Small workshops that weld steel furniture frames lose hours to short, repeated seams, and skilled welders are hard to find. A maker that sells welding equipment to such shops from a catalogue needs a six-axis arc-welding robot arm, complete with wire feeder and torch. The arm stands on the maker's existing pedestal and reaches into open frames. A torch cable that snags on a frame stops the work, and it is today's commonest complaint.

The shop has spatter, grinding dust and no robot technician. A crane sets the arm down. A fitter with hand tools must be able to replace leads and covers. The arm must hold its pose when power fails, and an overrun must not wreck its main parts. The controller, welding supply and wire drum stand apart and already exist.

| Need | Target or limit |
|---|---|
| Yearly volume | 400 |
| Payload | 4 kg, centred within 100 mm of the tool face's centre; up to 3 g in moves |
| Reach, waist axis to wrist centre | at least 1,300 mm |
| Waist travel | at least ±150° |
| Wrist bend with torch cable fitted | at least ±85° |
| Top speed | three main axes 150°/s, wrist axes 300°/s |
| Repeatability at the wrist | ±0.15 mm |
| Mass with feeder and torch | at most 200 kg |
| Supply | 200 V three-phase; axis motors 2.85 kW in all |
| Welding current | 350 A at 35% duty |
| Torch cable | 28 mm diameter |
| Pedestal | four M16 on a 280 mm square; foot and sockets within 400 × 500 mm |
| Tool face | screws on a 60 mm pitch circle |
| Safety | ISO 10218-1 |
| Works cost, without controller | at most €12,000 |

# The design

**1. What a stretched arm asks of its joints**

The worst static case is the arm level and straight. I estimate 20 kg for the upper arm, 25 kg for the elbow with feeder, 10 kg for the forearm and 3 kg for the wrist. With the payload, the shoulder carries (20 × 0.29 + 25 × 0.60 + 10 × 1.07 + 3 × 1.28 + 4 × 1.48) × 9.81 ≈ 400 N m. The inertia about the shoulder is about 36 kg m². Three g at the tool, gravity included, adds 36 × 13.3 ≈ 480 N m, so the peak is about 880 N m.

At the bend axis the payload sits 200 mm out: 120 N × 0.2 m, plus about 4 N m for the wrist itself, gives 28 N m.

**2. Dividing the reach**

The shoulder stands 160 mm ahead of the waist axis and 450 mm up. The upper arm is 580 mm, and the forearm is 685 mm with a 130 mm offset at the elbow. Reach is 160 + 580 + √(130² + 685²) = 1,437 mm.

The upper arm runs down one side, with the shoulder and elbow motors on the other. Two side plates would avoid twisting but would enclose the forearm's swing. The single arm takes 42 kg × 9.81 × 0.117 m ≈ 48 N m of torsion, so it is a closed box.

**3. Keeping the torch cable off the work**

A cable slung outside the forearm is simple, but it loops wide as the wrist rolls and catches on frames. I run it through the roll axis, between two fork beams and out through the tool flange. That sets the nested sizes:

- 28 mm cable in a 32 mm bore
- divider tube 36 mm outside
- a 7 mm ring for the wrist motors' leads
- liner 50 mm inside and 53.5 mm outside
- spinning drive tube with a 55.5 mm bore

The roll reducer must therefore have a large bore, and I use a strain wave unit. The leads lie in a bow round the divider, with about 36 mm of slack where half a turn takes 11 mm. The torch cable lies open between the beams; a trial in frames must show that it doesn't snag, or a guide goes on the fork's spare holes.

**4. A free hole up the waist**

A motor on the waist axis would block the harness. A hollow-shaft motor would not, but it is a special and works against the cost aim. A stock 750 W motor stands 94.5 mm off centre and drives a 19:107 gear pair into a hollow cycloidal reducer, 183:1 in all. A fixed tube with a 48 mm bore guards the leads.

A 21:105 pair, 162.5:1 in all, and a motor with 7.1 N m peak would give 920 N m, but a 3 g move at full stretch would take about 1,080. I therefore choose the higher ratio, which still leaves 150°/s, and a motor with 8.36 N m peak. The pinion's teeth are shifted outward by 0.45 of the module, which leaves 2.7 mm of steel over its keyway instead of 2.1.

The gears' 0.16 mm backlash gives 0.16 / 80.25 / 32.5 × 1,437 = 0.088 mm at the wrist, or ±0.044 mm.

**5. Motors against loads**

Torque is motor × ratio × 0.8 (0.7 through strain waves), or the reducer's or gears' limit where lower.

| Axis | Motor, ratio | Rated / peak, N m | Need |
|---|---|---|---|
| Waist | 750 W, 183 | 350 / 1,220 | 50 kg m² at 17 rad/s², plus turret and drive |
| Shoulder | 1,200 W, 153 | 600 / 1,500 | 400 / 880 |
| Elbow | 550 W, 141 | 167 / 412 | about 110 / 290 |
| Roll | 150 W, 80 | 26 / 80 | 9 / 28 |
| Bend | 100 W, 87.5 | 16 / 34 | 9 / 28 |
| Twist | 100 W, 46.3 | 11 / 20 | 4 / 12 |

The reducers' own bearings carry the links up to the fork. The wrist body has a second bearing opposite its reducer, and the tool flange runs in a crossed roller bearing. All six axis motors have spring-applied brakes and absolute encoders. To hold the pose without power, the shoulder's brake needs 400 / 153 ≈ 2.6 N m and the elbow's 110 / 141 ≈ 0.8 N m; the model doesn't give their torque, so the order must fix it.

**6. A wrist slim enough for a frame**

A 110 mm motor directly on the bend reducer would stand at least 183 mm from the fork's centre. Instead both wrist motors lie across the fork near its root, and a toothed belt runs in each beam. The caps then end 102 mm from centre.

One belt drives the bend reducer. The other drives bevels, a side shaft and a gear on the hollow flange. An eccentric cartridge takes the play out of that last pair, and shims set the bevels. Bending also turns the flange, and the controller corrects for this.

**7. Iron below, aluminium above**

Base and turret are grey iron: they aren't lifted by the shoulder, and iron castings are cheap. Everything the shoulder lifts is A356 where it is cast. An iron upper arm would weigh about 27 kg against an estimated 10 kg, and would take 17 of the 24 kg left under the mass limit.

At 400 a year, sand patterns pay where die-casting tools wouldn't, and a core forms the closed arm. Casting asks for draft, 3 mm of stock on machined faces and even walls. Flat covers are laser-cut sheet, which needs no pattern. One slotted motor plate serves all three belt drives.

**8. Leads, current and spatter**

The harness rises through the waist, enters the upper arm on the shoulder axis and leaves on the elbow axis, so it mostly twists there. A closed chamber on the elbow housing carries its connectors in the lid. On each panel, power and signal sockets differ in thread size, so they can't be swapped.

The welding lead is 70 mm²: 350 × √0.35 = 207 A effective, against 220 A continuous. A 6.35 mm acetal pad and bushes insulate the feeder. The torch's insulating barrel stands 10 mm out of its clamp at each end. Covers sit on liquid gasket against dust. Leads in the turret's open bowl, at the shoulder and across the elbow have no spatter guard yet; they need sleeves before release.

**9. Something cheap that bends first**

At full speed and stretch the waist carries ½ × 65 × 2.62² ≈ 220 J, turret and drive included. A pin under the turret meets a 12.7 mm mild-steel finger, which should yield by about 14 mm at 16 kN. The finger bolts on from outside. A rigid cast stop would pass the blow to base and turret. Shoulder and elbow use urethane buffers against cast dogs. The shoulder brings its buffer ½ × 36 × 3.32² ≈ 200 J, and its spinning motor adds to that. Whether buffers, dogs and finger save the main parts, with the motors still driving, must be worked out before release.

With the upper arm upright, the fork at its worst roll meets the turret when the forearm points 80° below level. The roll axis then passes 130 + 580 × cos 80° ≈ 231 mm from the shoulder axis, of which the turret's ring takes 114 mm and the fork 117 mm. The elbow's lower buffer therefore acts from 72°, and if it gives by 6° it still leaves about 20 mm.

**Making**

- Sand-cast and milled: base and turret in iron; upper arm, elbow housing, roll motor cover, fork, two beam covers and wrist yoke in A356.
- Turned, with seats ground: cable tube, roll drive tube, trunnion and shafts in steel.
- Hobbed: waist pair, side shaft and twist gear.
- Laser-cut: flat sheet covers, motor plates, stop finger; the feeder bracket is also bent.
- Milled or turned from 6061: wrist head, chamber lid and torch holder.
- Bought: motors, reducers, belts, pulleys, bevels, bearings, seals, feeder and torch.

**Assembly and service**

1. Fit the waist reducer to the turret and the cable tube to the base, then join the two. Add the stop finger and waist motor.
2. Add the shoulder reducer, upper arm and shoulder motor.
3. Build the elbow housing with its roll drive on the bench, then hang it on the arm.
4. Build the wrist into the fork, set bevels and cartridge, tension the belts, and mount the fork with the wrist motors' leads laid in.
5. Lay in the rest of the harness with joints at mid-travel. Fill grease, then close glands, hatch and covers.
6. Fit feeder and torch, then set each origin with a key in paired notches.

The hub covers are split, so they come off with the harness in place. A hatch opens on the wrist motors' plugs. Their leads go in with the fork, so a fitter must take it off to replace them; that has yet to be tried with hand tools.

**Check**

| Target | Verdict |
|---|---|
| 400 a year | Processes chosen for it |
| 4 kg, 3 g | Not yet shown at the waist, on estimated masses: 50 × 17 = 850 N m, plus 0.0066 kg m² × 32.5² × 17 ≈ 119 N m for its gear and the reducer's input, 0.00018 kg m² × 183² × 17 ≈ 102 N m for motor and pinion, and 2 × 17 = 34 N m for the turret, is 1,105 N m against 1,220 N m. That is only a tenth to spare, so the masses must be weighed, and a motor with more peak torque fitted if they come out higher. The bend, 28 of 34 N m, is to be tested |
| Reach | Met, 1,437 of at least 1,300 mm |
| Waist travel | Met by the stops, ±170° for ±150°; harness wear under that twist to be tested |
| Bend with cable | To be tested; the controller allows ±95° (the bare wrist bends ±130°), where the cable bends to a radius of about 92 / tan 47.5° = 84 mm, three times its diameter |
| Speeds | Met as top speeds: 150, 190, 190; 370, 375, 600°/s, for 150 and 300. Rated torque doesn't hold that high |
| Repeatability | To be tested; waist gears use ±0.044 mm |
| Mass | 176 kg estimated; to be weighed |
| Supply | Met, 200 V, 2.85 kW |
| Welding current | Lead sized for it; heating in the bundle to be tested |
| Torch cable | Met, 32 mm at the narrowest rigid bore; a slit rubber gland holds it at 28 mm |
| Pedestal | Met, 340 × 427 mm within 400 × 500 mm, four M16 on 280 mm |
| Tool face | Met, six M4 on 60 mm |
| ISO 10218-1 | To be assessed; brakes, stops and shock sensor serve it |
| Cost | Not costed, which must be done before release; stock motors, sand castings, sheet covers and the shared motor plate serve it |

Weak spots, of which I accept only the last as it stands:

- With the upper arm leaned forward, the fork can meet the turret before the elbow's buffer acts. Only the controller can prevent that, so it limits shoulder and elbow together. An overrun could still wreck both parts, so a buffer between them is needed.
- The folded forearm also covers the third lifting eye, so the arm must be slung with the upper arm leaned back and the forearm raised. A bolt-on brace must hold both there in every lift, or the arm could be hung from two eyes or out of balance, and tip.
- Some motor leads pass the moving upper arm with only a few millimetres to spare. They must be led further off it and clipped to the elbow housing, with the gap checked over the elbow's whole travel, as a chafed 200 V lead can shock or start a fire.
- A full-speed waist overrun costs a stop finger.

Open points, not yet in the model that follows:

- The motor leads' new path: no release before it is in.
- Spatter sleeves on the open leads: no release without them.
- Buffer between fork and turret: no release without it.
- Lifting brace: no release before it and its screw holes are in, and no arm is lifted without it.

design.py (build123d, millimetres) builds the pieces and their assembly, and ends with product, the parts list, where each made piece names the folder of its shop programs. Its other words: bodies: what moves as one, the first standing still; joins: how the copies of a body hold; joints: a tree, each at 0 in the pose drawn; couples: gears, screws, belts and cables; cables: drawn only; order: each copy with the way it comes from, and how far; show: about six seconds of the product at work; stands: false if it is held, hung or bolted down; mounted: what a wall, door or bench holds; yearly: how many are made in a year; spec: the ratings, loads, sizes and flows of such a product; drives: what moves each axis; tools: tool points with their payload. Part 1 of 5:

FILE: design.py
"""Six-axis arc-welding robot with a forked forearm and the torch cable through the arm.

Each link is drawn in its own frame: X forward, Y to the robot's left (the motors' side), Z up.
"""
import math
from dataclasses import dataclass, replace
from functools import cache

from build123d import *


# ---------------------------------------------------------------- axes and pose
SHOULDER_X, SHOULDER_Z = 160, 450
UPPER_ARM = 580
ELBOW_OFFSET = 130
FOREARM = 685
FLANGE_X = 100
PITCH, ROLL, BEND, TWIST = 56, -31, -22, 14.5 * 360 / 76
SHOULDER_RANGE, ELBOW_RANGE, OVERRUN = (-90, 155), (-70, 180), 2  # from the upright arm and the level forearm; the stops lie so much beyond

WAIST_FRAME = Rot(0, 0, -90)
ARM_FRAME = WAIST_FRAME * Pos(SHOULDER_X, 0, SHOULDER_Z)
ELBOW_FRAME = ARM_FRAME * Pos(0, 0, UPPER_ARM) * Rot(0, PITCH, 0)
FORK_FRAME = ELBOW_FRAME * Pos(0, 0, ELBOW_OFFSET) * Rot(ROLL, 0, 0)
WRIST_FRAME = FORK_FRAME * Pos(FOREARM, 0, 0) * Rot(0, BEND, 0)
TOOL_FRAME = WRIST_FRAME * Rot(TWIST, 0, 0)

# ---------------------------------------------------------------- shop standards
DRAFT = math.tan(math.radians(1.2))
STOCK = 3  # on cast faces that are machined
PLAY = 0.05  # comes off a spigot's diameter
TIGHT, SNUG = 0.02, 0.012  # interference of a bearing's outer ring, and of a miniature one
SLIDE = 0.02  # comes off a shaft under a pulley or wheel
NIP = 0.2  # left open between two faces whose screws must clamp a bearing's ring
RUBBER_GRIP = 0.3  # a seal or bush is so much larger than its seat
GLAND_SEAT, GLAND_SQUEEZE = 10, 1.2  # a cable gland's slit rubber insert is so much longer than its seat; a screwed plate squeezes it onto the leads
DRAW = 0.3  # a shaft ends short of its wheel's face, so that the end screw clamps
SEAL_CORD, MOTOR_CORD, GLAND = 2, 1.5, 1.5  # O-rings, and the depth of a recess that squeezes the thicker one by a quarter
LEAD_IN = 0.5
KEY = 4.763  # the mastering key, which drops into a pair of notches when a joint stands at its origin
SCALE_WIDTH, SCALE_THICK, SCALE_TICKS, TICK_WIDTH, TICK_DEPTH, GLUE = 11, 0.76, 7, 0.3, 0.3, 0.05  # origin scales beside the notches of axes 1 and 4; so many ticks lie each side of the middle one
COARSE = {3: 0.5, 4: 0.7, 5: 0.8, 6: 1, 8: 1.25, 10: 1.5, 12: 1.75}
TAP_DRILL = {3: 2.5, 4: 3.3, 5: 4.2, 6: 5, 8: 6.8, 10: 8.5, 12: 10.2}
CLEARANCE = {3: 3.4, 4: 4.5, 5: 5.5, 6: 6.6, 8: 9, 10: 11, 12: 13.5, 16: 18}
CAP_HEAD = {3: (5.5, 2.5), 4: (7, 3), 5: (8.5, 4), 6: (10, 5), 8: (13, 6), 10: (16, 8), 12: (18, 10)}  # ISO 4762: head, key
WASHER = {3: (3.2, 7, 0.5), 4: (4.3, 9, 0.8), 10: (10.5, 20, 2), 12: (13, 24, 2.5)}  # ISO 7089: bore, outside, thickness
DOWEL_LENGTH = {4: 10, 8: 20}  # ISO 2338
DOWEL_FLOAT = 1  # a dowel's slot is so much longer than it is wide
PLUG_SIZE, PLUG_PITCH, PLUG_HEAD, PLUG_LENGTH = 10, 1, 14, 8  # DIN 908 M10 x 1
DRILL_POINT, JIG_POINT = 140, 118
SHEET = 3.04
ORIGIN = (0, 0)
WAYS = {"+x": (1, 0, 0), "-x": (-1, 0, 0), "+y": (0, 1, 0), "-y": (0, -1, 0), "+z": (0, 0, 1), "-z": (0, 0, -1)}


# ---------------------------------------------------------------- drawing aids
def spot(axis, h, u=0, v=0):
    """The point at h along an axis; (u, v) are the two other coordinates, in the order X, Y, Z."""
    return Vector({"x": (h, u, v), "y": (u, h, v), "z": (u, v, h)}[axis])


def level(axis, h):
    """The sketch plane across an axis at h, with the coordinates (u, v)."""
    return {"x": Plane.YZ.offset(h), "y": Plane.XZ.offset(-h), "z": Plane.XY.offset(h)}[axis]


def seat(way, h, at=ORIGIN):
    """The place of a piece whose own z points along way."""
    return Plane(spot(way[1], h, *at), x_dir=(0, 1, 0) if way[1] == "x" else (1, 0, 0), z_dir=WAYS[way]).location


def polar(radius, angle, at=ORIGIN):
    return at[0] + radius * math.cos(math.radians(angle)), at[1] + radius * math.sin(math.radians(angle))


def bolt_circle(diameter, count, start=0, at=ORIGIN):
    return [polar(diameter / 2, start + 360 * k / count, at) for k in range(count)]


def corners(half_u, half_v, at=ORIGIN):
    return [(at[0] + a * half_u, at[1] + b * half_v) for a, b in ((1, -1), (1, 1), (-1, 1), (-1, -1))]


def oblong(half_u, half_v, radius, at=ORIGIN):
    """The corner circles of a rounded rectangle."""
    return [(u, v, radius) for u, v in corners(half_u - radius, half_v - radius, at)]


def sector(inner, outer, first, last, at=ORIGIN, radius=4):
    """The corner circles of a lug that lies between two radii and two angles."""
    def corner(reach, angle, way):
        return (*polar(reach, angle + way * math.degrees(math.asin(radius / reach)), at), radius)
    return [corner(inner + radius, first, 1), corner(outer - radius, first, 1), corner(outer - radius, (first + last) / 2, 0), corner(outer - radius, last, -1), corner(inner + radius, last, -1)]


def arcs(circles, inset=0):
    """An outline is a band laid anticlockwise round circles (u, v, r); a negative r is a hollow. Gives each circle's arc: centre, radius, first and last angle."""
    normals = [math.degrees(math.atan2(b[1] - a[1], b[0] - a[0]) - math.acos((a[2] - b[2]) / math.dist(a[:2], b[:2]))) for a, b in zip(circles, [*circles[1:], circles[0]])]
    return [((u, v), r - inset, first, first + (last - first) % 360 - 360 * (r < 0)) for (u, v, r), first, last in zip(circles, [normals[-1], *normals], normals)]


def band(circles, inset=0):
    """The face inside an outline."""
    bows = [[polar(r, angle, centre) for angle in (first, (first + last) / 2, last)] for centre, r, first, last in arcs(circles, inset)]
    edges = [e for a, b in zip(bows, [*bows[1:], bows[0]]) for e in (Edge.make_three_point_arc(*a), Edge.make_line(a[2], b[0]))]
    return Face(Wire(edges))


def prism(axis, circles, start, end, inset=0):
    return Solid.extrude(level(axis, start) * band(circles, inset), spot(axis, end - start))


def drafted(axis, circles, start, end, parting, rounds=(0, 0), inset=0):
    """An outline drawn from start to end, widest at the parting, with the edges of its two ends rounded."""
    heights = sorted({start, end, min(max(parting, start), end)})
    solid = Solid.make_loft([(level(axis, h) * band(circles, inset + DRAFT * abs(h - parting))).outer_wire() for h in heights], ruled=True)
    for radius, index in zip(rounds, (0, -1)):
        if radius:
            solid = solid.fillet(radius, solid.faces().sort_by(Axis((0, 0, 0), spot(axis, 1)))[index].edges())
    return solid


def section(points):
    """The face inside a polygon of points (x, y); a third number rounds that corner."""
    face = Face(Wire.make_polygon([p[:2] for p in points]))
    for x, y, radius in (p for p in points if len(p) > 2):
        face = face.fillet_2d(radius, [face.vertices().sort_by_distance((x, y, 0))[0]])
    return face


def turned(axis, profile, at=ORIGIN):
    """A profile of points (diameter, h), revolved about a line along the axis."""
    return seat("+" + axis, 0, at) * Solid.revolve(Plane.XZ * section([(p[0] / 2, *p[1:]) for p in profile]), 360, Axis.Z)


def chamfered(profile, first=LEAD_IN, last=LEAD_IN, way=1):
    """A profile of (diameter, h) with its two end corners broken; way is -1 for a bore."""
    (d0, h0), (d1, h1), step = profile[0], profile[-1], math.copysign(1, profile[-1][1] - profile[0][1])
    start = [(d0 - 2 * way * first, h0), (d0, h0 + step * first)] if first else profile[:1]
    end = [(d1, h1 - step * last), (d1 - 2 * way * last, h1)] if last else profile[-1:]
    return start + profile[1:-1] + end


def rod(axis, diameter, start, end, at=ORIGIN):
    return Solid.make_cylinder(diameter / 2, abs(end - start), Plane(seat("+" + axis, min(start, end), at)))


@dataclass(frozen=True)
class Holes:
    """Like holes whose mouths lie at h and look along way; swing turns them about their link's own axis, so that they stand square on a round wall."""
    way: str
    h: float
    points: list
    d: float
    depth: float
    tapped: bool = False
    through: bool = False
    pitch: float = 0
    point: float = DRILL_POINT
    swing: tuple = (0, 0, 0)

    @property
    def lead(self):
        return self.pitch or COARSE[self.d]

    @property
    def drill(self):
        return (self.d - self.pitch if self.pitch else TAP_DRILL[self.d]) if self.tapped else self.d

    @property
    def drilled(self):
        return self.depth + (2 * self.lead if self.tapped and not self.through else 0)

    def places(self, lift=0):
        return [Rot(*self.swing) * seat(self.way, self.h, p) * Pos(0, 0, lift) for p in self.points]

    def threads(self):
        return [{"male": False, "d": self.d, "pitch": self.lead, "from": list(a.position), "to": list(b.position)} for a, b in zip(self.places(), self.places(-self.depth))]


def tapped(way, h, points, size, depth, through=False, pitch=0):
    return Holes(way, h, points, size, depth, True, through, pitch)


def clear(way, h, points, size, depth):
    return Holes(way, h, points, CLEARANCE[size], depth, through=True)


def doweled(way, h, points, size, press=0):
    """Reamed holes that each take half of a dowel."""
    return Holes(way, h, points, size - press, DOWEL_LENGTH[size] / 2 + 2)


def drill(*patterns):
    """Takes the holes out of the part that is being built; blind ones end in the drill's point."""
    for holes in patterns:
        tip = holes.drilled + holes.drill / 2 / math.tan(math.radians(holes.point / 2))
        floor = [(0, -holes.depth)] if holes.through else [(holes.drill, -holes.depth), (holes.drill, -holes.drilled)] * holes.tapped + [(0, -tip)]
        with Locations(*holes.places()):
            add(turned("z", [(0, 0), (holes.d, 0), (holes.d, -holes.depth), *floor]), mode=Mode.SUBTRACT)


@dataclass(frozen=True)
class Bore:
    """A round seat or recess from its mouth down to its floor, with a lead-in chamfer."""
    axis: str
    d: float
    mouth: float
    floor: float
    at: tuple = ORIGIN
    lead: float = LEAD_IN


def bore(*bores):
    for b in bores:
        out = math.copysign(1, b.mouth - b.floor)
        mouth = [(b.d, b.mouth - out * b.lead), (b.d + 2 * b.lead, b.mouth)] if b.lead else [(b.d, b.mouth)]
        add(turned(b.axis, [(0, b.floor), (b.d, b.floor), *mouth, (0, b.mouth)], b.at), mode=Mode.SUBTRACT)


@dataclass(frozen=True)
class Notch:
    """A link's notch for the mastering key, or a slot for a dowel: from the face at h down to its floor, and from its outer end to its inner one."""
    axis: str
    h: float
    floor: float
    ends: list
    width: float = KEY

    @property
    def outline(self):
        return [(*end, self.width / 2) for end in self.ends]


def radial(outer, inner, angle, at=ORIGIN):
    return [polar(outer, angle, at), polar(inner, angle, at)]


def notch(*notches):
    add([prism(n.axis, n.outline, n.h, n.floor) for n in notches], mode=Mode.SUBTRACT)


def gland(way, h, ring, at=ORIGIN):
    """The recess for an O-ring with a bore of ring, in a face at h that looks along way."""
    return Bore(way[1], ring + 2 * SEAL_CORD + 0.5, h, h - GLAND * (1 if way[0] == "+" else -1), at, 0)


def journal(bearing):
    """The ground seat, k5, of a bearing's inner ring."""
    return bearing[0] + (SNUG if bearing[0] > 20 else SNUG / 2)


def face_off(way, h, circles):
    """Machines the stock within an outline down to h."""
    add(prism(way[1], circles, h, h + 2 * STOCK * (1 if way[0] == "+" else -1)), mode=Mode.SUBTRACT)


# ---------------------------------------------------------------- bought drives
@dataclass(frozen=True)
class Servo:
    """AC servo motor with brake and absolute encoder: the flange's face is z = 0 and the shaft points to -z."""
    watts: int
    rated: float
    peak: float
    flange: float
    length: float
    spigot: float
    pcd: float
    screw: int
    shaft: float
    shaft_length: float
    key: float
    grams: int
    top_rpm: int

    @property
    def thick(self):
        return round(self.flange / 10)

    @property
    def back(self):
        return self.length - round(self.flange / 3) - 4 * (self.flange < 100)

    def points(self, at=ORIGIN):
        return bolt_circle(self.pcd, 4, 45, at)


WAIST_MOTOR = Servo(750, 2.39, 8.36, 80, 150, 70, 90, 6, 16, 35, 5, 3400, 5000)
SHOULDER_MOTOR = Servo(1200, 5.7, 16, 130, 160, 110, 145, 8, 22, 55, 6, 7000, 5000)
ELBOW_MOTOR = Servo(550, 2.6, 7, 130, 140, 110, 145, 8, 22, 55, 6, 5000, 5000)
ROLL_MOTOR = Servo(150, 0.48, 1.43, 40, 126, 30, 46, 4, 8, 22, 0, 900, 6000)
WRIST_MOTOR = Servo(100, 0.32, 0.95, 40, 110, 30, 46, 4, 8, 22, 0, 700, 6000)


@dataclass(frozen=True)
class Reducer:
    """A reducer with its own output bearing: the flange seats on z = 0, the spigot points to -z and the output to +z."""
    ratio: float
    flange: float
    thick: float
    pcd: float
    screw: int
    count: int
    spigot: float
    spigot_length: float
    output: float
    output_z: float
    output_pcd: float
    output_screw: int
    output_count: int
    hollow: float
    grams: tuple  # case, output, input
    proud: float  # the output stands so far out of the case, which so runs clear of the driven link
    pin: tuple  # the dowel that clocks the link: diameter, radius, angle

    def points(self, at=ORIGIN):
        return bolt_circle(self.pcd, self.count, 180 / self.count, at)

    def output_points(self, at=ORIGIN):
        return bolt_circle(self.output_pcd, self.output_count, 0, at)

    @property
    def output_holes(self):
        return tapped("+z", self.output_z, self.output_points(), self.output_screw, 2 * self.output_screw)

    @property
    def output_pin(self):
        return doweled("+z", self.output_z, [polar(*self.pin[1:])], self.pin[0], TIGHT)

    def link_slot(self, way, h, at=ORIGIN):
        """The dowel's slot in the link whose seat lies at h and looks along way. It points at the axis: the spigot centres the link, and the dowel only clocks it."""
        size, radius, angle = self.pin
        floor = h - self.output_pin.depth * (1 if way[0] == "+" else -1)
        return Notch(way[1], h, floor, radial(radius + DOWEL_FLOAT / 2, radius - DOWEL_FLOAT / 2, -angle if way in ("+z", "-y") else angle, at), size + SLIDE)


WAIST_REDUCER = Reducer(32.5, 222, 24, 204, 8, 8, 182, 24, 160, 44, 130, 10, 8, 58, (6400, 7450, 750), 7, (8, 65, 22.5))
SHOULDER_REDUCER = Reducer(153, 190, 24, 175, 8, 12, 160, 23, 140, 50, 112, 12, 12, 0, (3900, 5100, 300), 7, (8, 38, 255))
ELBOW_REDUCER = Reducer(141, 145, 20, 134, 6, 12, 122, 23, 105, 42, 72, 10, 6, 0, (1900, 2500, 300), 7, (8, 42, 30))
ROLL_REDUCER = Reducer(50, 144, 10, 130, 5, 8, 112, 44, 100, 16, 66, 5, 12, 55.5, (1000, 900, 300), 4, (4, 42, 90))
BEND_REDUCER = Reducer(50, 70, 6, 62, 3, 8, 52, 5, 40, 16, 22, 4, 8, 0, (170, 130, 16), 4, (4, 16, 22.5))


@dataclass(frozen=True)
class Bevel:
    """A straight bevel gear with a D-bore; its toe and back faces are measured from the apex of its pitch cone."""
    teeth: int
    shift: float
    hole: float
    hub: float
    toe: float
    back: float
    screw: int


@dataclass(frozen=True)
class Saddle:
    """A harness clamp, whose slit rubber cushion grips a bundle of this diameter."""
    bundle: float

    @property
    def radius(self):
        return self.bundle / 2 + 2

    @property
    def height(self):
        return self.radius + 2

    @property
    def feet(self):
        return [-self.radius - 9, self.radius + 9]


BASE_SADDLE, ARM_SADDLE, SADDLE_THICK, SADDLE_WIDTH = Saddle(46), Saddle(30), 1, 10
CLIP_D, CLIP_WALL, CLIP_LEGS, CLIP_REACH = 16, 2.3, 1.6, 14.5  # rubber-lined P-clip
PORT_D, BATTERY_PORT_D = 29, 8.5  # lead ports, each wide enough for its plugs when the slit bush is out
TORCH_CABLE_D, WRIST_LEADS = 28, [(4.4, 8.1), (4, 2.7), (4.4, -2.7), (4, -8.1)]  # power and encoder lead of bend and twist: diameter, place in their row


@dataclass(frozen=True)
class Belt:
    """A 3 mm toothed belt with its two pulleys."""
    motor_teeth: int
    driven_teeth: int
    teeth: int

    @property
    def radii(self):
        return [n * BELT_PITCH / (2 * math.pi) for n in (self.driven_teeth, self.motor_teeth)]

    @property
    def centres(self):
        big, small = self.radii
        free = self.teeth * BELT_PITCH - math.pi * (big + small)
        return (free + math.sqrt(free ** 2 - 8 * (big - small) ** 2)) / 4


BELT_PITCH, BELT_WIDTH, BELT_BACK, BELT_LAND, BELT_TOOTH = 3, 6, 0.8, 0.38, 1.1
PULLEY_FACE, PULLEY_FLANGE, PULLEY_RIM = 7.5, 1, 2.25  # the driven pulleys have no outer flange, so that the belts slide on from the side
PULLEY_MID = PULLEY_FLANGE + PULLEY_FACE / 2
CLAMP_HUB_D, CLAMP_HUB, HUB_SLIT, HUB_JAW, MOTOR_FLAT_END = 24, 9, 1, 6.5, 4  # a motor's pulley has a D-bore and a slit hub, and stops where the shaft's flat ends
CLAMP_HUB_HOLE = tapped("+y", -HUB_SLIT / 2, [(-7, -PULLEY_MID - (CLAMP_HUB + HUB_SLIT) / 2)], 3, 11, True)
PULLEY_SHAFT, PULLEY_SHOULDER, PULLEY_HUB_D, PULLEY_LENGTH, END_WASHER = 10, 14, 18, 14, (4.3, 16, 3)  # the wrist's driven pulleys are keyed, and an end screw clamps each to a shoulder
PULLEY_KEY, PULLEY_KEY_LENGTH, KEY_SEAT, KEY_PLAY = 3, 10, 1.8, 0.2  # DIN 6885 A
BELT_PLANE = MOTOR_FLAT_END + CLAMP_HUB + PULLEY_MID  # from a motor's flange
ROLL_BELT, BEND_BELT, TWIST_BELT = Belt(50, 80, 142), Belt(24, 42, 258), Belt(15, 64, 235)

# ---------------------------------------------------------------- base
BASE_D, BASE_TOP, BASE_WALL = 320, 183, 11
FOOT, FOOT_THICK, FOOT_BOLTS = 340, 22, 280
DECK_TOP, DECK_UNDER = 146, 120
BOX_BACK, BOX_HALF, BOX_TOP = -230, 80, 134  # socket box
BOX_MID = 68
TURRET_UNDER = 186
CARRIER_Z = TURRET_UNDER - WAIST_REDUCER.output_z
TUBE_D, TUBE_BORE, TUBE_TOP, TUBE_FLANGE, TUBE_FLANGE_THICK = 55, 48, 262, 82, 6
STOP_D, STOP_LENGTH, STOP_STUD, STOP_PITCH, STOP_STUD_LENGTH, WAIST_STOP_R = 22, 26, 20, 1.5, 20, 128  # waist stop: a steel pin of 18 in a urethane sleeve
# The pin meets a tapered finger of mild steel, which reaches in through a gap in the base's wall. An overrun at full speed and reach, 220 J,
# bends the finger by 14 mm at 16 kN; it is changed from outside
FINGER_Z, FINGER_THICK, FINGER_TIP, FINGER_NECK, FINGER_EAR = 159, 12.7, (-120, 0, 6), (-160, 19, -8), (-185, 32, 16)
FINGER_OUTLINE = [FINGER_TIP, FINGER_NECK, FINGER_EAR, *[(x, -y, r) for x, y, r in (FINGER_EAR, FINGER_NECK)]]
FINGER_LEDGE, FINGER_SEAT, FINGER_GAP = oblong(31, 50, 8, (-172, 0)), oblong(27, 60, 10, (-189, 0)), oblong(26, 24, 10, (-154, 0))
FINGER_HOLES = tapped("+z", FINGER_Z, [ear[:2] for ear in FINGER_OUTLINE[2:4]], 12, 26)
HARNESS_Z, HARNESS_RIB_X = 50, -112  # the harness leaves the sockets through a clamp under a rib
HARNESS_RIB, HARNESS_RIB_Z = oblong(7, 42, 5, (HARNESS_RIB_X, 0)), HARNESS_Z + BASE_SADDLE.height
BASE_SADDLE_HOLES = tapped("-z", HARNESS_RIB_Z, [(HARNESS_RIB_X, y) for y in BASE_SADDLE.feet], 4, 9)
BASE_DRAINS = [Holes("-x", -BASE_D / 2, [(0, DECK_TOP + 3.5)], 10, 26, through=True, swing=(0, 0, angle)) for angle in (-24, 24, 90)]  # empty the trough round the reducer
BASE_NOTCH = Notch("z", BASE_TOP, BASE_TOP - 5, radial(BASE_D / 2 + 2, BASE_D / 2 - 7, 0))
FOOT_OUTLINE = oblong(FOOT / 2, FOOT / 2, 30)
BOX_FACE = oblong(BOX_HALF, BOX_TOP / 2 - 3, 10, (0, BOX_MID))
BOX_WINDOW = oblong(62, 46, 12, (0, BOX_MID))
FOOT_SEATS = [Bore("z", 34, FOOT_THICK + 1, FOOT_THICK - 2, at, 0) for at in corners(FOOT_BOLTS / 2, FOOT_BOLTS / 2)]
FOOT_HOLES = clear("+z", FOOT_THICK - 2, corners(FOOT_BOLTS / 2, FOOT_BOLTS / 2), 16, FOOT_THICK - 2)
PALLET_HOLES = Holes("+z", FOOT_THICK, corners(102, 156), 8.5, FOOT_THICK, through=True)  # hold the base for machining and shipping
FOOT_DOWELS = Holes("-z", 0, [(FOOT / 2 - 16, v) for v in (-100, 100)], 12, FOOT_THICK, through=True)
CARRIER_SEAT = Bore("z", WAIST_REDUCER.output, DECK_TOP, CARRIER_Z)
DECK_RING, TUBE_RING, HUB_RING = 108, 56, 16  # bores of the O-rings that keep the grease from the reducers' output screws
DECK_GLAND, TUBE_GLAND = gland("+z", CARRIER_Z, DECK_RING), gland("-z", DECK_UNDER, TUBE_RING)
# New grease enters over the waist gear, and drives the old down through the reducer into a sump in the deck and out at the base's right side
SUMP = Bore("z", DECK_RING - 2, DECK_GLAND.floor, CARRIER_Z - 4, lead=0)
SUMP_OUTLET, SUMP_DRAIN_Z = (-16, -45), 131
SUMP_WELL = Holes("+z", SUMP.floor, [SUMP_OUTLET], 9, SUMP.floor - SUMP_DRAIN_Z + 4, point=JIG_POINT)
SUMP_RIB = oblong(15, 36, 5, (SUMP_OUTLET[0], -118))
SUMP_PLUG_SEAT = Bore("y", 18, -BASE_D / 2, -134, (SUMP_OUTLET[0], SUMP_DRAIN_Z), 0)
SUMP_PLUG_HOLE = tapped("-y", SUMP_PLUG_SEAT.floor, [SUMP_PLUG_SEAT.at], PLUG_SIZE, PLUG_LENGTH + 2, pitch=PLUG_PITCH)
SUMP_DRAIN = Holes("-y", SUMP_PLUG_SEAT.floor, [SUMP_PLUG_SEAT.at], SUMP_PLUG_HOLE.drill, SUMP_OUTLET[1] - SUMP_PLUG_SEAT.floor, point=JIG_POINT)
TUBE_SEAT = Bore("z", TUBE_D, TUBE_GLAND.floor, SUMP.floor)
BASE_EARTH_HOLE = tapped("-z", DECK_UNDER, [polar(86, 202.5)], 5, 11)
DECK_PAD = WAIST_REDUCER.output + 20
CARRIER_HOLES = clear("-z", DECK_UNDER, WAIST_REDUCER.output_points(), WAIST_REDUCER.output_screw, CARRIER_Z - DECK_UNDER)
CARRIER_SLOT = WAIST_REDUCER.link_slot("+z", CARRIER_Z)
TUBE_HOLES = tapped("-z", DECK_UNDER, bolt_circle(69, 3), 5, 10)
TUBE_OUTSIDE = [(TUBE_FLANGE, DECK_UNDER - TUBE_FLANGE_THICK), (TUBE_FLANGE, DECK_UNDER), (TUBE_D - PLAY, DECK_UNDER), (TUBE_D - PLAY, TUBE_TOP)]
TUBE_CLEARANCE = clear("-z", DECK_UNDER - TUBE_FLANGE_THICK, TUBE_HOLES.points, 5, TUBE_FLANGE_THICK)
SOCKET_PLATE_HOLES = tapped("-x", BOX_BACK, [*corners(71, 54, (0, BOX_MID)), (0, BOX_MID + 54), (0, BOX_MID - 54)], 5, 9)
BASE_SOCKET_D, SOCKET_D, SMALL_SOCKET_D, FITTING_D = 40, 30, 25, 16  # threads of sockets, stud and unions; at each panel the signal socket is a size under the power socket
BASE_SOCKETS, BASE_STUD, BASE_GAS = [(-29, BOX_MID - 18), (29, BOX_MID - 18)], (-29, BOX_MID + 26), (29, BOX_MID + 26)

# ---------------------------------------------------------------- turret
SKIRT_R, RIM_Z, TURRET_WALL, BOWL_FLOOR = 168, 298, 12, 214
PROW = [(TURRET_UNDER - 12, 168), (215, 170), (260, 183), (305, 205), (335, 224), (370, 246), (405, 262), (450, 268), (470, 268)]  # height, reach forward
RIM = [(24, 452), (38, 420), (59, 390), (82, 365), (114, 334), (140, 312), (162, RIM_Z)]  # Y and Z of the wall's sweeping edge
SHOULDER = (SHOULDER_X, SHOULDER_Z)
RING_D, RING_RIGHT, RING_LEFT = 228, -50, 24
PEDESTAL_BACK = 52
ARM_RELIEF = [(72, RIM_Z + 1), (116, 244, 30)]  # the rim dips where the upper arm swings down
SHOULDER_SEAT_Y, SHOULDER_MOTOR_Y = -34, 16
PAD_Y, PAD_HALF, PAD_MID = 188, 76, 238
LEFT_PAD = oblong(PAD_HALF, (RIM_Z - TURRET_UNDER) / 2 - 2, 12, (0, (RIM_Z + TURRET_UNDER) / 2))
RIGHT_PAD = oblong(PAD_HALF, 36, 16, (0, 230))
BATTERY_POCKET, BATTERY_FLOOR, BATTERY_WALL = oblong(42, 31, 8, (0, PAD_MID)), 158, 7  # closed toward the bowl
BATTERY_PORT = Holes("+y", BATTERY_FLOOR, [(0, PAD_MID + 22)], BATTERY_PORT_D, BATTERY_WALL, through=True)
SHOULDER_STOP_R, SHOULDER_STOP, DOG_SPAN, DOG_Y = 132, (80, 128), 18, -80  # the arm's buffers meet a cast dog at each end of the lug
STOP_LUG = sector(92, SHOULDER_STOP_R + 14, SHOULDER_STOP[0] - 1, SHOULDER_STOP[1] + 1, SHOULDER)
SHOULDER_DOGS = [sector(SHOULDER_STOP_R - 12, SHOULDER_STOP_R + 9, angle, angle + DOG_SPAN, SHOULDER) for angle in (SHOULDER_STOP[0], SHOULDER_STOP[1] - DOG_SPAN)]
RING_FACE = Bore("y", RING_D + 4, RING_RIGHT - STOCK, RING_RIGHT, SHOULDER, 0)
WAIST_SCALE_R, WAIST_SCALE_Z, WAIST_SCALE_LENGTH, WAIST_SCALE_STEP = 170.5, 197, 52, 1
TURRET_NOTCHES = [Notch("z", TURRET_UNDER, TURRET_UNDER + 5, [(SKIRT_R + 6, 0), BASE_NOTCH.ends[1]]), Notch("y", RING_RIGHT, RING_RIGHT + 5, radial(RING_D / 2 + 6, RING_D / 2 - 4, 0, SHOULDER))]
WAIST_MODULE, WAIST_TEETH, WAIST_PINION_TEETH, WAIST_SHIFT, WAIST_FACE, WAIST_GEAR_Z = 1.5, 107, 19, 0.45, 14, 218
WAIST_THINNING = 0.08  # off each tooth; the backlash of 0.16 lasts until plays and run-out close the centres by 0.22
WAIST_MOTOR_AT, WAIST_MOTOR_Z = (-WAIST_MODULE * (WAIST_TEETH + WAIST_PINION_TEETH) / 2, 0), 254
GEAR_ROOM_D, GEAR_ROOM_TOP, HUMP_D, HUMP_TOP = 168, 238, 204, 250
WAIST_GEAR_BORE, WAIST_GEAR_WEB, WAIST_GEAR_DISH, WAIST_GEAR_PCD = 70, 9, 128, 82
WAIST_GEAR_HOLES = clear("+z", WAIST_GEAR_WEB, bolt_circle(WAIST_GEAR_PCD, 6), 5, WAIST_GEAR_WEB)
PINION_FACE, PINION_HUB_D, PINION_LENGTH, KEYWAY_DEPTH = 15, 26, 28, 2.3
PINION_SCREW_HOLE = tapped("+x", PINION_HUB_D / 2, [(0, PINION_LENGTH - 6)], 3, 5, True)
WAIST_MOTOR_PAD, WAIST_MOTOR_FACE = oblong(46, 46, 12, WAIST_MOTOR_AT), oblong(52, 52, 12, WAIST_MOTOR_AT)
WAIST_SEAL = (TUBE_D, 72, 8)  # shaft, outside, width
WAIST_SEAT = Bore("z", WAIST_REDUCER.spigot, TURRET_UNDER, TURRET_UNDER + WAIST_REDUCER.spigot_length + 1)
WAIST_SEAL_SEAT = Bore("z", WAIST_SEAL[1], GEAR_ROOM_TOP - 1, GEAR_ROOM_TOP + WAIST_SEAL[2], lead=0)
WAIST_DATUM = Bore("z", 67, WAIST_SEAL_SEAT.floor, HUMP_TOP, lead=0)  # bored with the reducer's seat; the motor's seat is set out from it
WAIST_MOTOR_SEAT = Bore("z", WAIST_MOTOR.spigot, WAIST_MOTOR_Z, WAIST_MOTOR_Z - 7, WAIST_MOTOR_AT)
PINION_ROOM = Bore("z", 42, WAIST_MOTOR_SEAT.floor, WAIST_GEAR_Z - 3, WAIST_MOTOR_AT, 0)
SHOULDER_RECESS = Bore("y", SHOULDER_REDUCER.flange + 6, RING_RIGHT, SHOULDER_SEAT_Y, SHOULDER)
SHOULDER_SEAT = Bore("y", SHOULDER_REDUCER.spigot, SHOULDER_SEAT_Y, SHOULDER_SEAT_Y + SHOULDER_REDUCER.spigot_length + 1, SHOULDER)
SHOULDER_MOTOR_RECESS = Bore("y", 174, RING_LEFT + 1, SHOULDER_MOTOR_Y, SHOULDER, 0)
SHOULDER_MOTOR_SEAT = Bore("y", SHOULDER_MOTOR.spigot, SHOULDER_MOTOR_Y, SHOULDER_SEAT.floor, SHOULDER)
WAIST_CASE_HOLES = tapped("-z", TURRET_UNDER, WAIST_REDUCER.points(), WAIST_REDUCER.screw, 18)
WAIST_STOP_HOLE = tapped("-z", TURRET_UNDER, [(WAIST_STOP_R, 0)], STOP_STUD, BOWL_FLOOR + 2 - TURRET_UNDER, True, STOP_PITCH)
WAIST_MOTOR_HOLES = tapped("+z", WAIST_MOTOR_Z, WAIST_MOTOR.points(WAIST_MOTOR_AT), WAIST_MOTOR.screw, 10)
SHOULDER_CASE_HOLES = tapped("-y", SHOULDER_SEAT_Y, SHOULDER_REDUCER.points(SHOULDER), SHOULDER_REDUCER.screw, 18)
SHOULDER_MOTOR_HOLES = tapped("+y", SHOULDER_MOTOR_Y, SHOULDER_MOTOR.points(SHOULDER), SHOULDER_MOTOR.screw, 14)
BATTERY_COVER_HOLES = tapped("+y", PAD_Y, corners(51, 34, (0, PAD_MID)), 8, 13)
DRAIN_HOLES = Holes("-z", TURRET_UNDER, [polar(140, angle) for angle in (65, 140, 220, 295)], 8.5, BOWL_FLOOR - TURRET_UNDER, through=True)
EYE_X, EYE_Y = -44, 172
EYE_LUG = oblong(16, 26, 6, (EYE_X, RIM_Z - 28))  # for the eye on the right
EYE_SEATS = [Bore("z", 26, RIM_Z + STOCK, RIM_Z - 5, (EYE_X, y), 0) for y in (EYE_Y, -EYE_Y)]
EYE_HOLES = tapped("+z", RIM_Z - 5, [b.at for b in EYE_SEATS], 8, 15)
TOP_EYE_SEAT = Bore("z", 26, SHOULDER_Z + 147, SHOULDER_Z + 139, (135, -38), 0)  # the third eye; the robot hangs from a spreader by three upright slings, with the upper arm 30 degrees back and the forearm 75 degrees above level
TOP_EYE_HOLE = tapped("+z", TOP_EYE_SEAT.floor, [TOP_EYE_SEAT.at], 8, 15)
TURRET_EARTH_SEAT = Bore("z", 18, HUMP_TOP + STOCK, HUMP_TOP - 2, polar(91, 120), 0)
TURRET_EARTH_HOLE = tapped("+z", TURRET_EARTH_SEAT.floor, [TURRET_EARTH_SEAT.at], 5, 11)
RIM_SADDLE_Y = TURRET_WALL / 2 + 1.5 - SKIRT_R
RIM_SADDLE_HOLES = tapped("+z", RIM_Z, [(u, RIM_SADDLE_Y) for u in ARM_SADDLE.feet], 4, 9)
WAIST_PLUG_SEATS = [Bore("z", 18, HUMP_TOP + STOCK, HUMP_TOP - 1, (-22, v), 0) for v in (-66, 66)]
WAIST_PLUG_HOLES = tapped("+z", HUMP_TOP - 1, [b.at for b in WAIST_PLUG_SEATS], PLUG_SIZE, HUMP_TOP - 1 - GEAR_ROOM_TOP, True, PLUG_PITCH)
SHOULDER_PLUG_HOLE = tapped("+y", SHOULDER_MOTOR_Y, [(SHOULDER_X, SHOULDER_Z - 74)], PLUG_SIZE, SHOULDER_MOTOR_Y - SHOULDER_SEAT.floor, True, PLUG_PITCH)  # lets the old grease out

# ---------------------------------------------------------------- upper arm
ELBOW = (0, UPPER_ARM)
ARM_IN, ARM_PARTING, ARM_SIDE, ARM_OUT = -83, -88, -150, -152  # a closed box, opened only over its hubs
ARM_WALL, ARM_WEB, ARM_SKIN = 11, 9, 8
HUB_Y = SHOULDER_SEAT_Y - SHOULDER_REDUCER.output_z
HUB_FLOOR, HUB_BACK, COLLAR_Y = HUB_Y + 4, -102, -54
SHOULDER_HUB_R, ELBOW_HUB_R = 116, 90
ARM_OUTLINE = [(*ORIGIN, SHOULDER_HUB_R), (268, 235, -200), (208, 435, -150), (*ELBOW, ELBOW_HUB_R), (-208, 435, -150), (-268, 235, -200)]
ARM_SADDLE_Y, ARM_SADDLE_Z = -107, (112, 494)
SHOULDER_RIM, ELBOW_RIM = [(*ORIGIN, SHOULDER_HUB_R - 3), (0, ARM_SADDLE_Z[0], 54)], [(*ELBOW, ELBOW_HUB_R - 3), (0, ARM_SADDLE_Z[1], 47)]  # seats of the covers
HUBS = [(SHOULDER_REDUCER, ORIGIN, SHOULDER_HUB_R), (ELBOW_REDUCER, ELBOW, ELBOW_HUB_R)]
HUB_SEATS = [Bore("y", unit.output, HUB_FLOOR, HUB_Y, at) for unit, at, _ in HUBS]
HUB_GLANDS = [gland("+y", HUB_Y, HUB_RING, at) for _, at, _ in HUBS]
ARM_EARTH_HOLE = tapped("-y", HUB_BACK, [(16, 30)], 5, 11)
HUB_HOLES = [clear("-y", HUB_BACK, unit.output_points(at), unit.output_screw, HUB_Y - HUB_BACK) for unit, at, _ in HUBS]
HUB_SLOTS = [unit.link_slot("+y", HUB_Y, at) for unit, at, _ in HUBS]
HUB_PLUG_HOLES = tapped("-y", HUB_BACK, [ORIGIN, ELBOW], PLUG_SIZE, HUB_Y - HUB_BACK, True, PLUG_PITCH)
HUB_DRAINS = Holes("+y", HUB_FLOOR, bolt_circle(168, 3, 30) + bolt_circle(122, 3, 90, ELBOW), 6.6, HUB_Y - HUB_BACK + 1, through=True)  # also hold the arm for machining
HARNESS_HOLE, HARNESS_Y, COVER_SEAM = 60, ARM_SADDLE_Y - ARM_SADDLE.height, 0.6
ARM_SADDLE_HOLES = tapped("-y", ARM_SADDLE_Y, [(u, z) for z in ARM_SADDLE_Z for u in ARM_SADDLE.feet], 4, 9)
ELBOW_NOTCH_ANGLE = 135
ARM_NOTCHES = [Notch("y", COLLAR_Y, COLLAR_Y - 6, radial(radius + 4, radius - 6, angle, at)) for (_, at, radius), angle in zip(HUBS, (0, ELBOW_NOTCH_ANGLE))]
BUFFER_D, BUFFER_HEIGHT, BUFFER_STUD, BUFFER_STUD_LENGTH, BUFFER_Y, CAM_BACK, CAM_TOP = 30, 25, 8, 14, -85, -104, -58
ELBOW_STOP_R, ELBOW_STOP = 106, (-22, 2)  # the elbow housing's dog


def rim_screws(rim):
    """Six screws round a hub's opening and two at its tip."""
    return [polar(r, first + (last - first) * t, centre) for (centre, r, first, last), shares in zip(arcs(rim, ARM_WALL / 2), [(0.02, 0.24, 0.46, 0.54, 0.76, 0.98), (0.3, 0.7)]) for t in shares]


def cam(at, hub, reach, dog, limits):
    """A stop cam: a shelf for two buffers, and the lug between them that backs both. Gives the two outlines and the buffers' places."""
    beyond = OVERRUN + math.degrees(math.asin(BUFFER_D / 2 / reach))
    first, last = dog[1] + limits[1] + beyond - 360, dog[0] + limits[0] - beyond
    shelf = [(*polar(r, angle, at), BUFFER_D / 2) for r, angle in ((hub - 18, first), (reach, first), (reach, (first + last) / 2), (reach, last), (hub - 18, last))]
    return shelf, sector(hub - 12, reach + BUFFER_D / 2 - 2, first + 3, last - 3, at), [polar(reach, angle, at) for angle in (first, last)]


ARM_COVER_HOLES = tapped("-y", ARM_OUT, rim_screws(SHOULDER_RIM) + rim_screws(ELBOW_RIM), 4, 9)
CAMS = [cam(ORIGIN, SHOULDER_HUB_R, SHOULDER_STOP_R, SHOULDER_STOP, SHOULDER_RANGE), cam(ELBOW, ELBOW_HUB_R, ELBOW_STOP_R, ELBOW_STOP, ELBOW_RANGE)]
BUFFER_SEATS = [Bore("y", BUFFER_D + 0.5, CAM_TOP, BUFFER_Y, at, 0) for *_, places in CAMS for at in places]
BUFFER_HOLES = tapped("+y", BUFFER_Y, [b.at for b in BUFFER_SEATS], BUFFER_STUD, BUFFER_Y - CAM_BACK, True)

# ---------------------------------------------------------------- elbow housing
ROLL_AXIS = (0, ELBOW_OFFSET)
BOSS_HALF, ELBOW_SEAT_Y, ELBOW_MOTOR_Y = 74, HUB_Y + ELBOW_REDUCER.output_z, 36
BOSS_OUTLINE, BOSS_FACE = oblong(BOSS_HALF, BOSS_HALF, 42), oblong(BOSS_HALF + 1, BOSS_HALF + 1, 42)
NECK_OUTLINE = [(44, -40, 28), (110, -8, 20), (205, 66, 14), (120, 88, 8), (92, 78, 6), (48, 44, 10)]
NECK_POCKET = [(90, 20, 8), (120, 18, 8), (152, 40, 7), (90, 42, 8)]
NECK_HALF, NECK_WEB = 32, 12
BARREL_D, BARREL_WALL, NOSE_X = 148, 9, 276
CASE_BACK, CASE_FLOOR, CASE_FRONT, CASE_WALL = 80, 116, 128, 9
ROLL_MOTOR_AT, ROLL_MOTOR_X = (ROLL_BELT.centres, ELBOW_OFFSET), CASE_FLOOR + STOCK
CASE_OUTLINE = [(0, ELBOW_OFFSET + 14, 66), (ROLL_MOTOR_AT[0], ELBOW_OFFSET + 3, 52)]
CHAMBER_AT, CHAMBER_D, CHAMBER_Y, CHAMBER_WALL, CHAMBER_LID = (182, ELBOW_OFFSET), 138, -154, 10, 12
TOP_PAD_Z, TOP_PAD_X, TOP_PAD_HALF, TOP_PAD_BLEND, TOP_HOLE_Y = 205, (150, 224), (11, 56), 4, 47
ELBOW_DOG = sector(ELBOW_STOP_R - 12, ELBOW_STOP_R + 13, *ELBOW_STOP)
ELBOW_DOG_RIB = [(60, -12, 22), *ELBOW_DOG[1:4]]
BRACKET_X, OUTLET_X, OUTLET_AT = -78, 107, (-94, 126)
OUTLET_FACE = oblong(26, 26, 10, OUTLET_AT)
ROLL_SCALE_X, ROLL_SCALE_LENGTH, ROLL_SCALE_STEP = 264, 42, 2
GAS_X, GAS_AT = 125, (-73, 182)  # the gas fitting stands beside the plane that the upper arm sweeps
MOTOR_PLATE_HALF, MOTOR_PLATE_SCREWS, BELT_TAKE_UP = (36, 22), (29, 14), 1.5
ROLL_BEARING = (60, 78, 10)  # bore, outside, width
ROLL_BEARING_FRONT, ROLL_BEARING_FLOAT = CASE_FLOOR + ROLL_BEARING[2], 0.5  # the reducer holds the drive tube along its axis, so the bearing's outer ring stands off the floor of its seat


def plate_recess(at):
    return oblong(MOTOR_PLATE_HALF[0] + BELT_TAKE_UP + 1, MOTOR_PLATE_HALF[1] + 2, 8, at)


def motor_window(at):
    return oblong(WRIST_MOTOR.flange / 2 + BELT_TAKE_UP + 1.5, WRIST_MOTOR.flange / 2 + 1.5, 6, at)


ELBOW_SEAT = Bore("y", ELBOW_REDUCER.spigot, ELBOW_SEAT_Y, ELBOW_SEAT_Y + ELBOW_REDUCER.spigot_length + 5)
ELBOW_MOTOR_SEAT = Bore("y", ELBOW_MOTOR.spigot, ELBOW_MOTOR_Y, ELBOW_MOTOR_Y - 22)
ROLL_SEAT = Bore("x", ROLL_REDUCER.spigot, NOSE_X, NOSE_X - 30, ROLL_AXIS)
ROLL_BEARING_SEAT = Bore("x", ROLL_BEARING[1] - TIGHT, CASE_FLOOR, ROLL_BEARING_FRONT + ROLL_BEARING_FLOAT, ROLL_AXIS)
LEAD_SEAT = Bore("x", PORT_D + 5, OUTLET_X, OUTLET_X + GLAND_SEAT, OUTLET_AT)  # the chamber's gland
LEAD_PORT = Bore("x", PORT_D, LEAD_SEAT.floor, OUTLET_X + 26, OUTLET_AT, 0)
PORT_PLATE_HOLES = tapped("-x", OUTLET_X, corners(16.5, 15, OUTLET_AT), 4, 9)
# Each lead has a hole of its own in that gland: y, z and diameter.
MOTOR_LEAD_HOLES = [(0, -9.5, 8), (-6.7, -3.7, 6), (6.7, -3.7, 6), (0, -1.8, 5)]  # power and encoder of elbow and roll
WRIST_LEAD_HOLES = [(-lane, 3.5, d) for d, lane in WRIST_LEADS]
FEEDER_LEAD_HOLES = [(3.3, 9.8, 6), (-3.5, 9.8, 5)]  # power, signals
GAS_SEAT = Bore("x", 22, GAS_X - STOCK - 1, GAS_X, GAS_AT, 0)
GAS_HOLE = tapped("-x", GAS_X, [GAS_AT], PLUG_SIZE, 36, True, PLUG_PITCH)
ELBOW_CASE_HOLES = tapped("-y", ELBOW_SEAT_Y, ELBOW_REDUCER.points(), ELBOW_REDUCER.screw, 17)
ELBOW_NOTCHES = [Notch("y", ELBOW_SEAT_Y, ELBOW_SEAT_Y + 5, radial(ELBOW_HUB_R + 4, ELBOW_HUB_R - 6, ELBOW_NOTCH_ANGLE)), Notch("x", NOSE_X, NOSE_X - 6, radial(BARREL_D / 2 + 4, BARREL_D / 2 - 4, 90, ROLL_AXIS))]
ELBOW_PLUG_SEAT = Bore("z", 18, -BOSS_HALF - 1, 1.5 - BOSS_HALF, lead=0)
ELBOW_PLUG_HOLE = tapped("-z", ELBOW_PLUG_SEAT.floor, [ORIGIN], PLUG_SIZE, 16, True, PLUG_PITCH)
ELBOW_MOTOR_HOLES = tapped("+y", ELBOW_MOTOR_Y, ELBOW_MOTOR.points(), ELBOW_MOTOR.screw, 19)
ROLL_CASE_HOLES = tapped("+x", NOSE_X, ROLL_REDUCER.points(ROLL_AXIS), ROLL_REDUCER.screw, 13)
TOP_HOLES = tapped("+z", TOP_PAD_Z, [(x, y) for x in TOP_PAD_X for y in (-TOP_HOLE_Y, TOP_HOLE_Y)], 6, 9)
CHAMBER_HOLES = tapped("-y", CHAMBER_Y, bolt_circle(CHAMBER_D - CHAMBER_WALL - 1, 6, 0, CHAMBER_AT), 4, 11)
CASE_HOLES = tapped("-x", CASE_BACK, [polar(r - CASE_WALL / 2, angle, (u, v)) for (u, v, r), angles in zip(CASE_OUTLINE, [(80, 140, 200)] + [(-85, -5, 75)]) for angle in angles], 4, 9)
ROLL_PLATE_HOLES = tapped("-x", ROLL_MOTOR_X, corners(*MOTOR_PLATE_SCREWS, ROLL_MOTOR_AT), 4, CASE_FRONT - ROLL_MOTOR_X, True)
BRACKET_HOLES = tapped("-x", BRACKET_X, corners(12, 18, (6, 0)), 6, 13)
HOOD_FRONT, HOOD_HALF, HOOD_UNDER, HOOD_TOP, HOOD_WALL = 266, 29, 109, 165, 3.5  # cover of the roll motor
HOOD_SEAT_Y, HOOD_SEAM_X = ROLL_MOTOR_AT[0] - HOOD_HALF - 2, 248
HOOD_PLAN = oblong((HOOD_FRONT - CASE_FRONT) / 2 + 10, HOOD_HALF, 12, ((HOOD_FRONT + CASE_FRONT) / 2 - 10, ROLL_MOTOR_AT[0]))
HOOD_POINTS = [(ROLL_MOTOR_AT[0] + y, HOOD_TOP - 5) for y in (-12, 12)]
HOOD_SCREW_SEATS = [Bore("x", 9.525, CASE_FLOOR - 1, CASE_FLOOR + 1, at, 0) for at in HOOD_POINTS]
HOOD_CLEARANCE = clear("-x", CASE_FLOOR + 1, HOOD_POINTS, 4, CASE_FRONT - CASE_FLOOR - 1)
HOOD_HOLES = tapped("-x", CASE_FRONT, HOOD_POINTS, 4, 11)
LID_SOCKETS, LID_GAS, LID_WALL = [(-4, -21), (-4, 21)], (30, 0), 4
LID_OUT = CHAMBER_Y - CHAMBER_LID
LID_OUTSIDE = [(CHAMBER_D, CHAMBER_Y), (CHAMBER_D, CHAMBER_Y - 5), (CHAMBER_D - 22, CHAMBER_Y - 5), (CHAMBER_D - 36, LID_OUT)]
LID_DISH = Bore("y", 96, CHAMBER_Y, LID_OUT + LID_WALL, lead=0)
LID_BORES = [Bore("y", d + 0.5, LID_OUT, LID_OUT + LID_WALL, at, 0) for d, at in zip((SOCKET_D, SMALL_SOCKET_D, FITTING_D), [*LID_SOCKETS, LID_GAS])]

LID_HOLES = clear("-y", CHAMBER_Y - 5, bolt_circle(CHAMBER_D - CHAMBER_WALL - 1, 6), 4, 5)
ROLL_INPUT_X, ROLL_INPUT_D, ROLL_INPUT_PCD = NOSE_X - ROLL_REDUCER.spigot_length - 6, 78, 68
ROLL_PILOT_D, ROLL_PILOT = 60, 3  # centres the drive tube in the reducer's input
ROLL_BELT_X = ROLL_MOTOR_X - BELT_PLANE
# The roll pulley is keyed to the drive tube, and a ring nut, turned from behind by its pin holes, clamps it to the bearing's inner ring
ROLL_PULLEY_X, ROLL_HUB_D, ROLL_KEY_X, ROLL_KEY_SEAT = ROLL_BELT_X - PULLEY_MID, 72, 108, 1.2
ROLL_NUT_THICK, ROLL_NUT_PITCH = 7, 1.5
ROLL_NUT_X = ROLL_PULLEY_X - ROLL_NUT_THICK
ROLL_NUT_OUTSIDE = chamfered([(ROLL_HUB_D, ROLL_NUT_X), (ROLL_HUB_D, ROLL_PULLEY_X)], 0.3, 0)
ROLL_NUT_HOLES = Holes("-x", ROLL_NUT_X, bolt_circle(66, 4, 45), 3, ROLL_NUT_THICK, through=True)
DRIVE_TUBE_BACK, DRIVE_THREAD_END = ROLL_NUT_X - 1.5, ROLL_PULLEY_X + 1.5
DRIVE_THREAD = [(ROLL_BEARING[0], DRIVE_TUBE_BACK), (ROLL_BEARING[0], DRIVE_THREAD_END + 2 * ROLL_NUT_PITCH)]  # 6g, so that bearing and pulley pass over it; with its run-out
DRIVE_TUBE_OUTSIDE = [(ROLL_BEARING[0] - SLIDE, DRIVE_THREAD[1][1]), (ROLL_BEARING[0] - SLIDE, CASE_FLOOR - DRAW), (journal(ROLL_BEARING), CASE_FLOOR - DRAW), (journal(ROLL_BEARING), ROLL_BEARING_FRONT),
                      (ROLL_BEARING[0] + 2, ROLL_BEARING_FRONT), (ROLL_BEARING[0] + 2, ROLL_INPUT_X - 5), (ROLL_INPUT_D - 2, ROLL_INPUT_X - 5), (ROLL_INPUT_D - 2, ROLL_INPUT_X)]
DRIVE_TUBE_PILOT = [(ROLL_PILOT_D - SLIDE, ROLL_INPUT_X), (ROLL_PILOT_D - SLIDE, ROLL_INPUT_X + ROLL_PILOT)]
DRIVE_TUBE_HOLES = clear("-x", ROLL_INPUT_X - 5, bolt_circle(ROLL_INPUT_PCD + 1, 6), 3, 5)

# ---------------------------------------------------------------- wire feeder
FEEDER_AT, FEEDER_D, FEEDER_FOOT_Z = (-115, 150), 146, 66
INSULATOR, BUSH_D, BUSH_COLLAR = 6.35, 8.5, 2.5  # pad and bushes keep the welding current from the arm
SHELF, SHELF_BEND, SHELF_BACK, SHELF_LOW, SHELF_Y = 6.35, 8, -185, -28, (-22, 92)  # bracket: thickness, inside radius, reach, lower edge, sides
SHELF_TOP, SHELF_CORNER = FEEDER_FOOT_Z - INSULATOR, 8
FEEDER_FOOT = (-140, 48)
SHELF_HOLES = corners(28, 26, FEEDER_FOOT)
FEEDER_HOLES = tapped("-z", FEEDER_FOOT_Z, SHELF_HOLES, 6, 12)

# ---------------------------------------------------------------- fork
WRIST_AT = (FOREARM, 0)
ROOT_X, ROOT_D, ROOT_FACE = NOSE_X + ROLL_REDUCER.output_z, 144, 315
BEAM_OUT, BEAM_PAD, BEAM_FLOOR, BEAM_IN, BEAM_WALL, CHANNEL_HALF = 83, 67, 69.5, 61, 8, 50
TIP_R, BEAM_TOP, FLOOR_Z, ARCH_X, ARCH_LENGTH = 48, 44, -28, 456, 130
MOTOR_Z, MOTOR_BOX_FRONT, MOTOR_BOX_UNDER = -62, 434, -100
BEAM_OUTLINE = [(326, MOTOR_BOX_UNDER + 24, 24), (424, MOTOR_BOX_UNDER + 32, 32), (*WRIST_AT, TIP_R), (318, BEAM_TOP - 16, 16)]
BEAM_RIM_INSET = DRAFT * BEAM_OUT
BEND_MOTOR_AT, TWIST_MOTOR_AT = [(FOREARM - math.sqrt(b.centres ** 2 - MOTOR_Z ** 2), MOTOR_Z) for b in (BEND_BELT, TWIST_BELT)]
COVER_SCREW_X = [346, 444, 542, 640]
COVER_RIM, COVER_HEIGHT, COVER_WALL, COVER_LAND, CAP_HEIGHT, CAP_D, NOTCH_D = 4, 11.5, 3.5, 11, 19, 72, 9.525
PULLEY_Y = 80  # inner flange of the wrist pulleys
TRUNNION_BEARING = (50, 65, 7)
LINER_D, LINER_BORE, LINER_FLANGE, LINER_FLANGE_THICK, LINER_BACK = 53.5, 50, 57.5, 2, 72


def cover_screws():
    """Five screws along the upper edge of a beam and five along the lower."""
    low, knee, tip, high = arcs(BEAM_OUTLINE, BEAM_RIM_INSET + BEAM_WALL / 2)

    def between(a, b, xs):
        (x0, z0), (x1, z1) = polar(a[1], a[3], a[0]), polar(b[1], b[2], b[0])
        return [(x, z0 + (z1 - z0) * (x - x0) / (x1 - x0)) for x in xs]
    return between(low, knee, COVER_SCREW_X[:1]) + between(knee, tip, COVER_SCREW_X[1:]) + [polar(tip[1], angle, tip[0]) for angle in (-40, 40)] + between(tip, high, COVER_SCREW_X[::-1])


BEAM_HOLES = {side: tapped(side + "y", way * BEAM_OUT, cover_screws(), 4, 10) for side, way in (("-", -1), ("+", 1))}
BEND_PLATE_HOLES = tapped("-y", -BEAM_PAD, corners(*MOTOR_PLATE_SCREWS, BEND_MOTOR_AT), 4, 10, True)
TWIST_PLATE_HOLES = tapped("+y", BEAM_PAD, corners(*MOTOR_PLATE_SCREWS, TWIST_MOTOR_AT), 4, 9)
BEND_RECESS = Bore("y", BEND_REDUCER.flange + 3, -BEAM_OUT, -BEAM_PAD, WRIST_AT, 0)
BEND_SEAT = Bore("y", BEND_REDUCER.spigot, -BEAM_PAD, 1 - BEAM_IN, WRIST_AT)
BEND_CASE_HOLES = tapped("-y", -BEAM_PAD, BEND_REDUCER.points(WRIST_AT), BEND_REDUCER.screw, BEAM_PAD - BEAM_IN, True)
TRUNNION_BEARING_SEAT = Bore("y", TRUNNION_BEARING[1] - TIGHT, BEAM_FLOOR, BEAM_FLOOR - TRUNNION_BEARING[2], WRIST_AT)
TRUNNION_LIP = Bore("y", TRUNNION_BEARING[1] - 5, TRUNNION_BEARING_SEAT.floor, BEAM_IN - 1, WRIST_AT, 0)
ROOT_SEAT = Bore("x", ROLL_REDUCER.output, ROOT_X - 3, ROOT_X)
LINER_SEAT = Bore("x", LINER_FLANGE + 0.5, ROOT_X, ROOT_X + 2 * LINER_FLANGE_THICK, lead=0)  # for the collars of liner and divider tube
ROOT_BORE = Bore("x", LINER_BORE + 2, LINER_SEAT.floor, ROOT_FACE + STOCK + 1)
ROOT_HOLES = clear("-x", ROOT_X, [polar(ROLL_REDUCER.output_pcd / 2, angle) for angle in (-30, 0, 60, 120, 180, 210)], ROLL_REDUCER.output_screw, ROOT_FACE - ROOT_X)
ROOT_RELIEF = oblong(12, CHANNEL_HALF - 0.5, 9.525, (ROOT_FACE + 12, 0))  # flat for the screws' heads
ROOT_SLOT = ROLL_REDUCER.link_slot("-x", ROOT_X)
LEAD_WAYS = [(oblong(12, 16.5, 5, (0, -30.5)), ROOT_X, ROOT_FACE - 4), (oblong(12, 7.5, 5, (0, -39.5)), ROOT_FACE - 4, 324)]  # inside the root, and under the closed floor into the motors' tunnel
HATCH_X, HATCH_Z, HATCH_HALF, HATCH_OPENING = 369, MOTOR_BOX_UNDER - 1, (55, 70), (45, 50)  # under the wrist motors, to reach their plugs
HATCH_HOLES = tapped("-z", HATCH_Z, corners(38, 63.5, (HATCH_X, 0)), 4, 9)
GUIDE_SEATS = [Bore("z", 11.113, TIP_R, BEAM_TOP - 1, (530, y), 0) for y in (-65.5, 65.5)]  # for a cable guide; screws blank the holes
GUIDE_HOLES = tapped("+z", BEAM_TOP - 1, [b.at for b in GUIDE_SEATS], 5, 10)
FORK_NOTCHES = [Notch("x", ROOT_SEAT.mouth, ROOT_SEAT.mouth + 6, radial(ROOT_D / 2 + 4, BARREL_D / 2 - 4, 90)), Notch("z", TIP_R, TIP_R - 6, [(FOREARM, 3 - BEAM_IN), (FOREARM, -BEAM_FLOOR)])]
LINER_OUTSIDE = [(LINER_D, LINER_BACK), (LINER_D, ROOT_X), (LINER_FLANGE, ROOT_X), (LINER_FLANGE, ROOT_X + LINER_FLANGE_THICK)]
LINER_INSIDE = chamfered([(LINER_BORE, LINER_OUTSIDE[-1][1]), (LINER_BORE, LINER_BACK)], 1, 0.8, -1)
# The torch cable runs inside the divider tube, and the wrist motors' leads in one layer between it and the liner. The roll gland holds them on the elbow housing
# and the root bush in the fork; between the two they lie in a bow round the tube, which gives each 36 of slack or more where half a turn takes 11
DIVIDER_D, DIVIDER_BORE, DIVIDER_PRESS, DIVIDER_FLAT = 36, 32, 0.1, -17.2
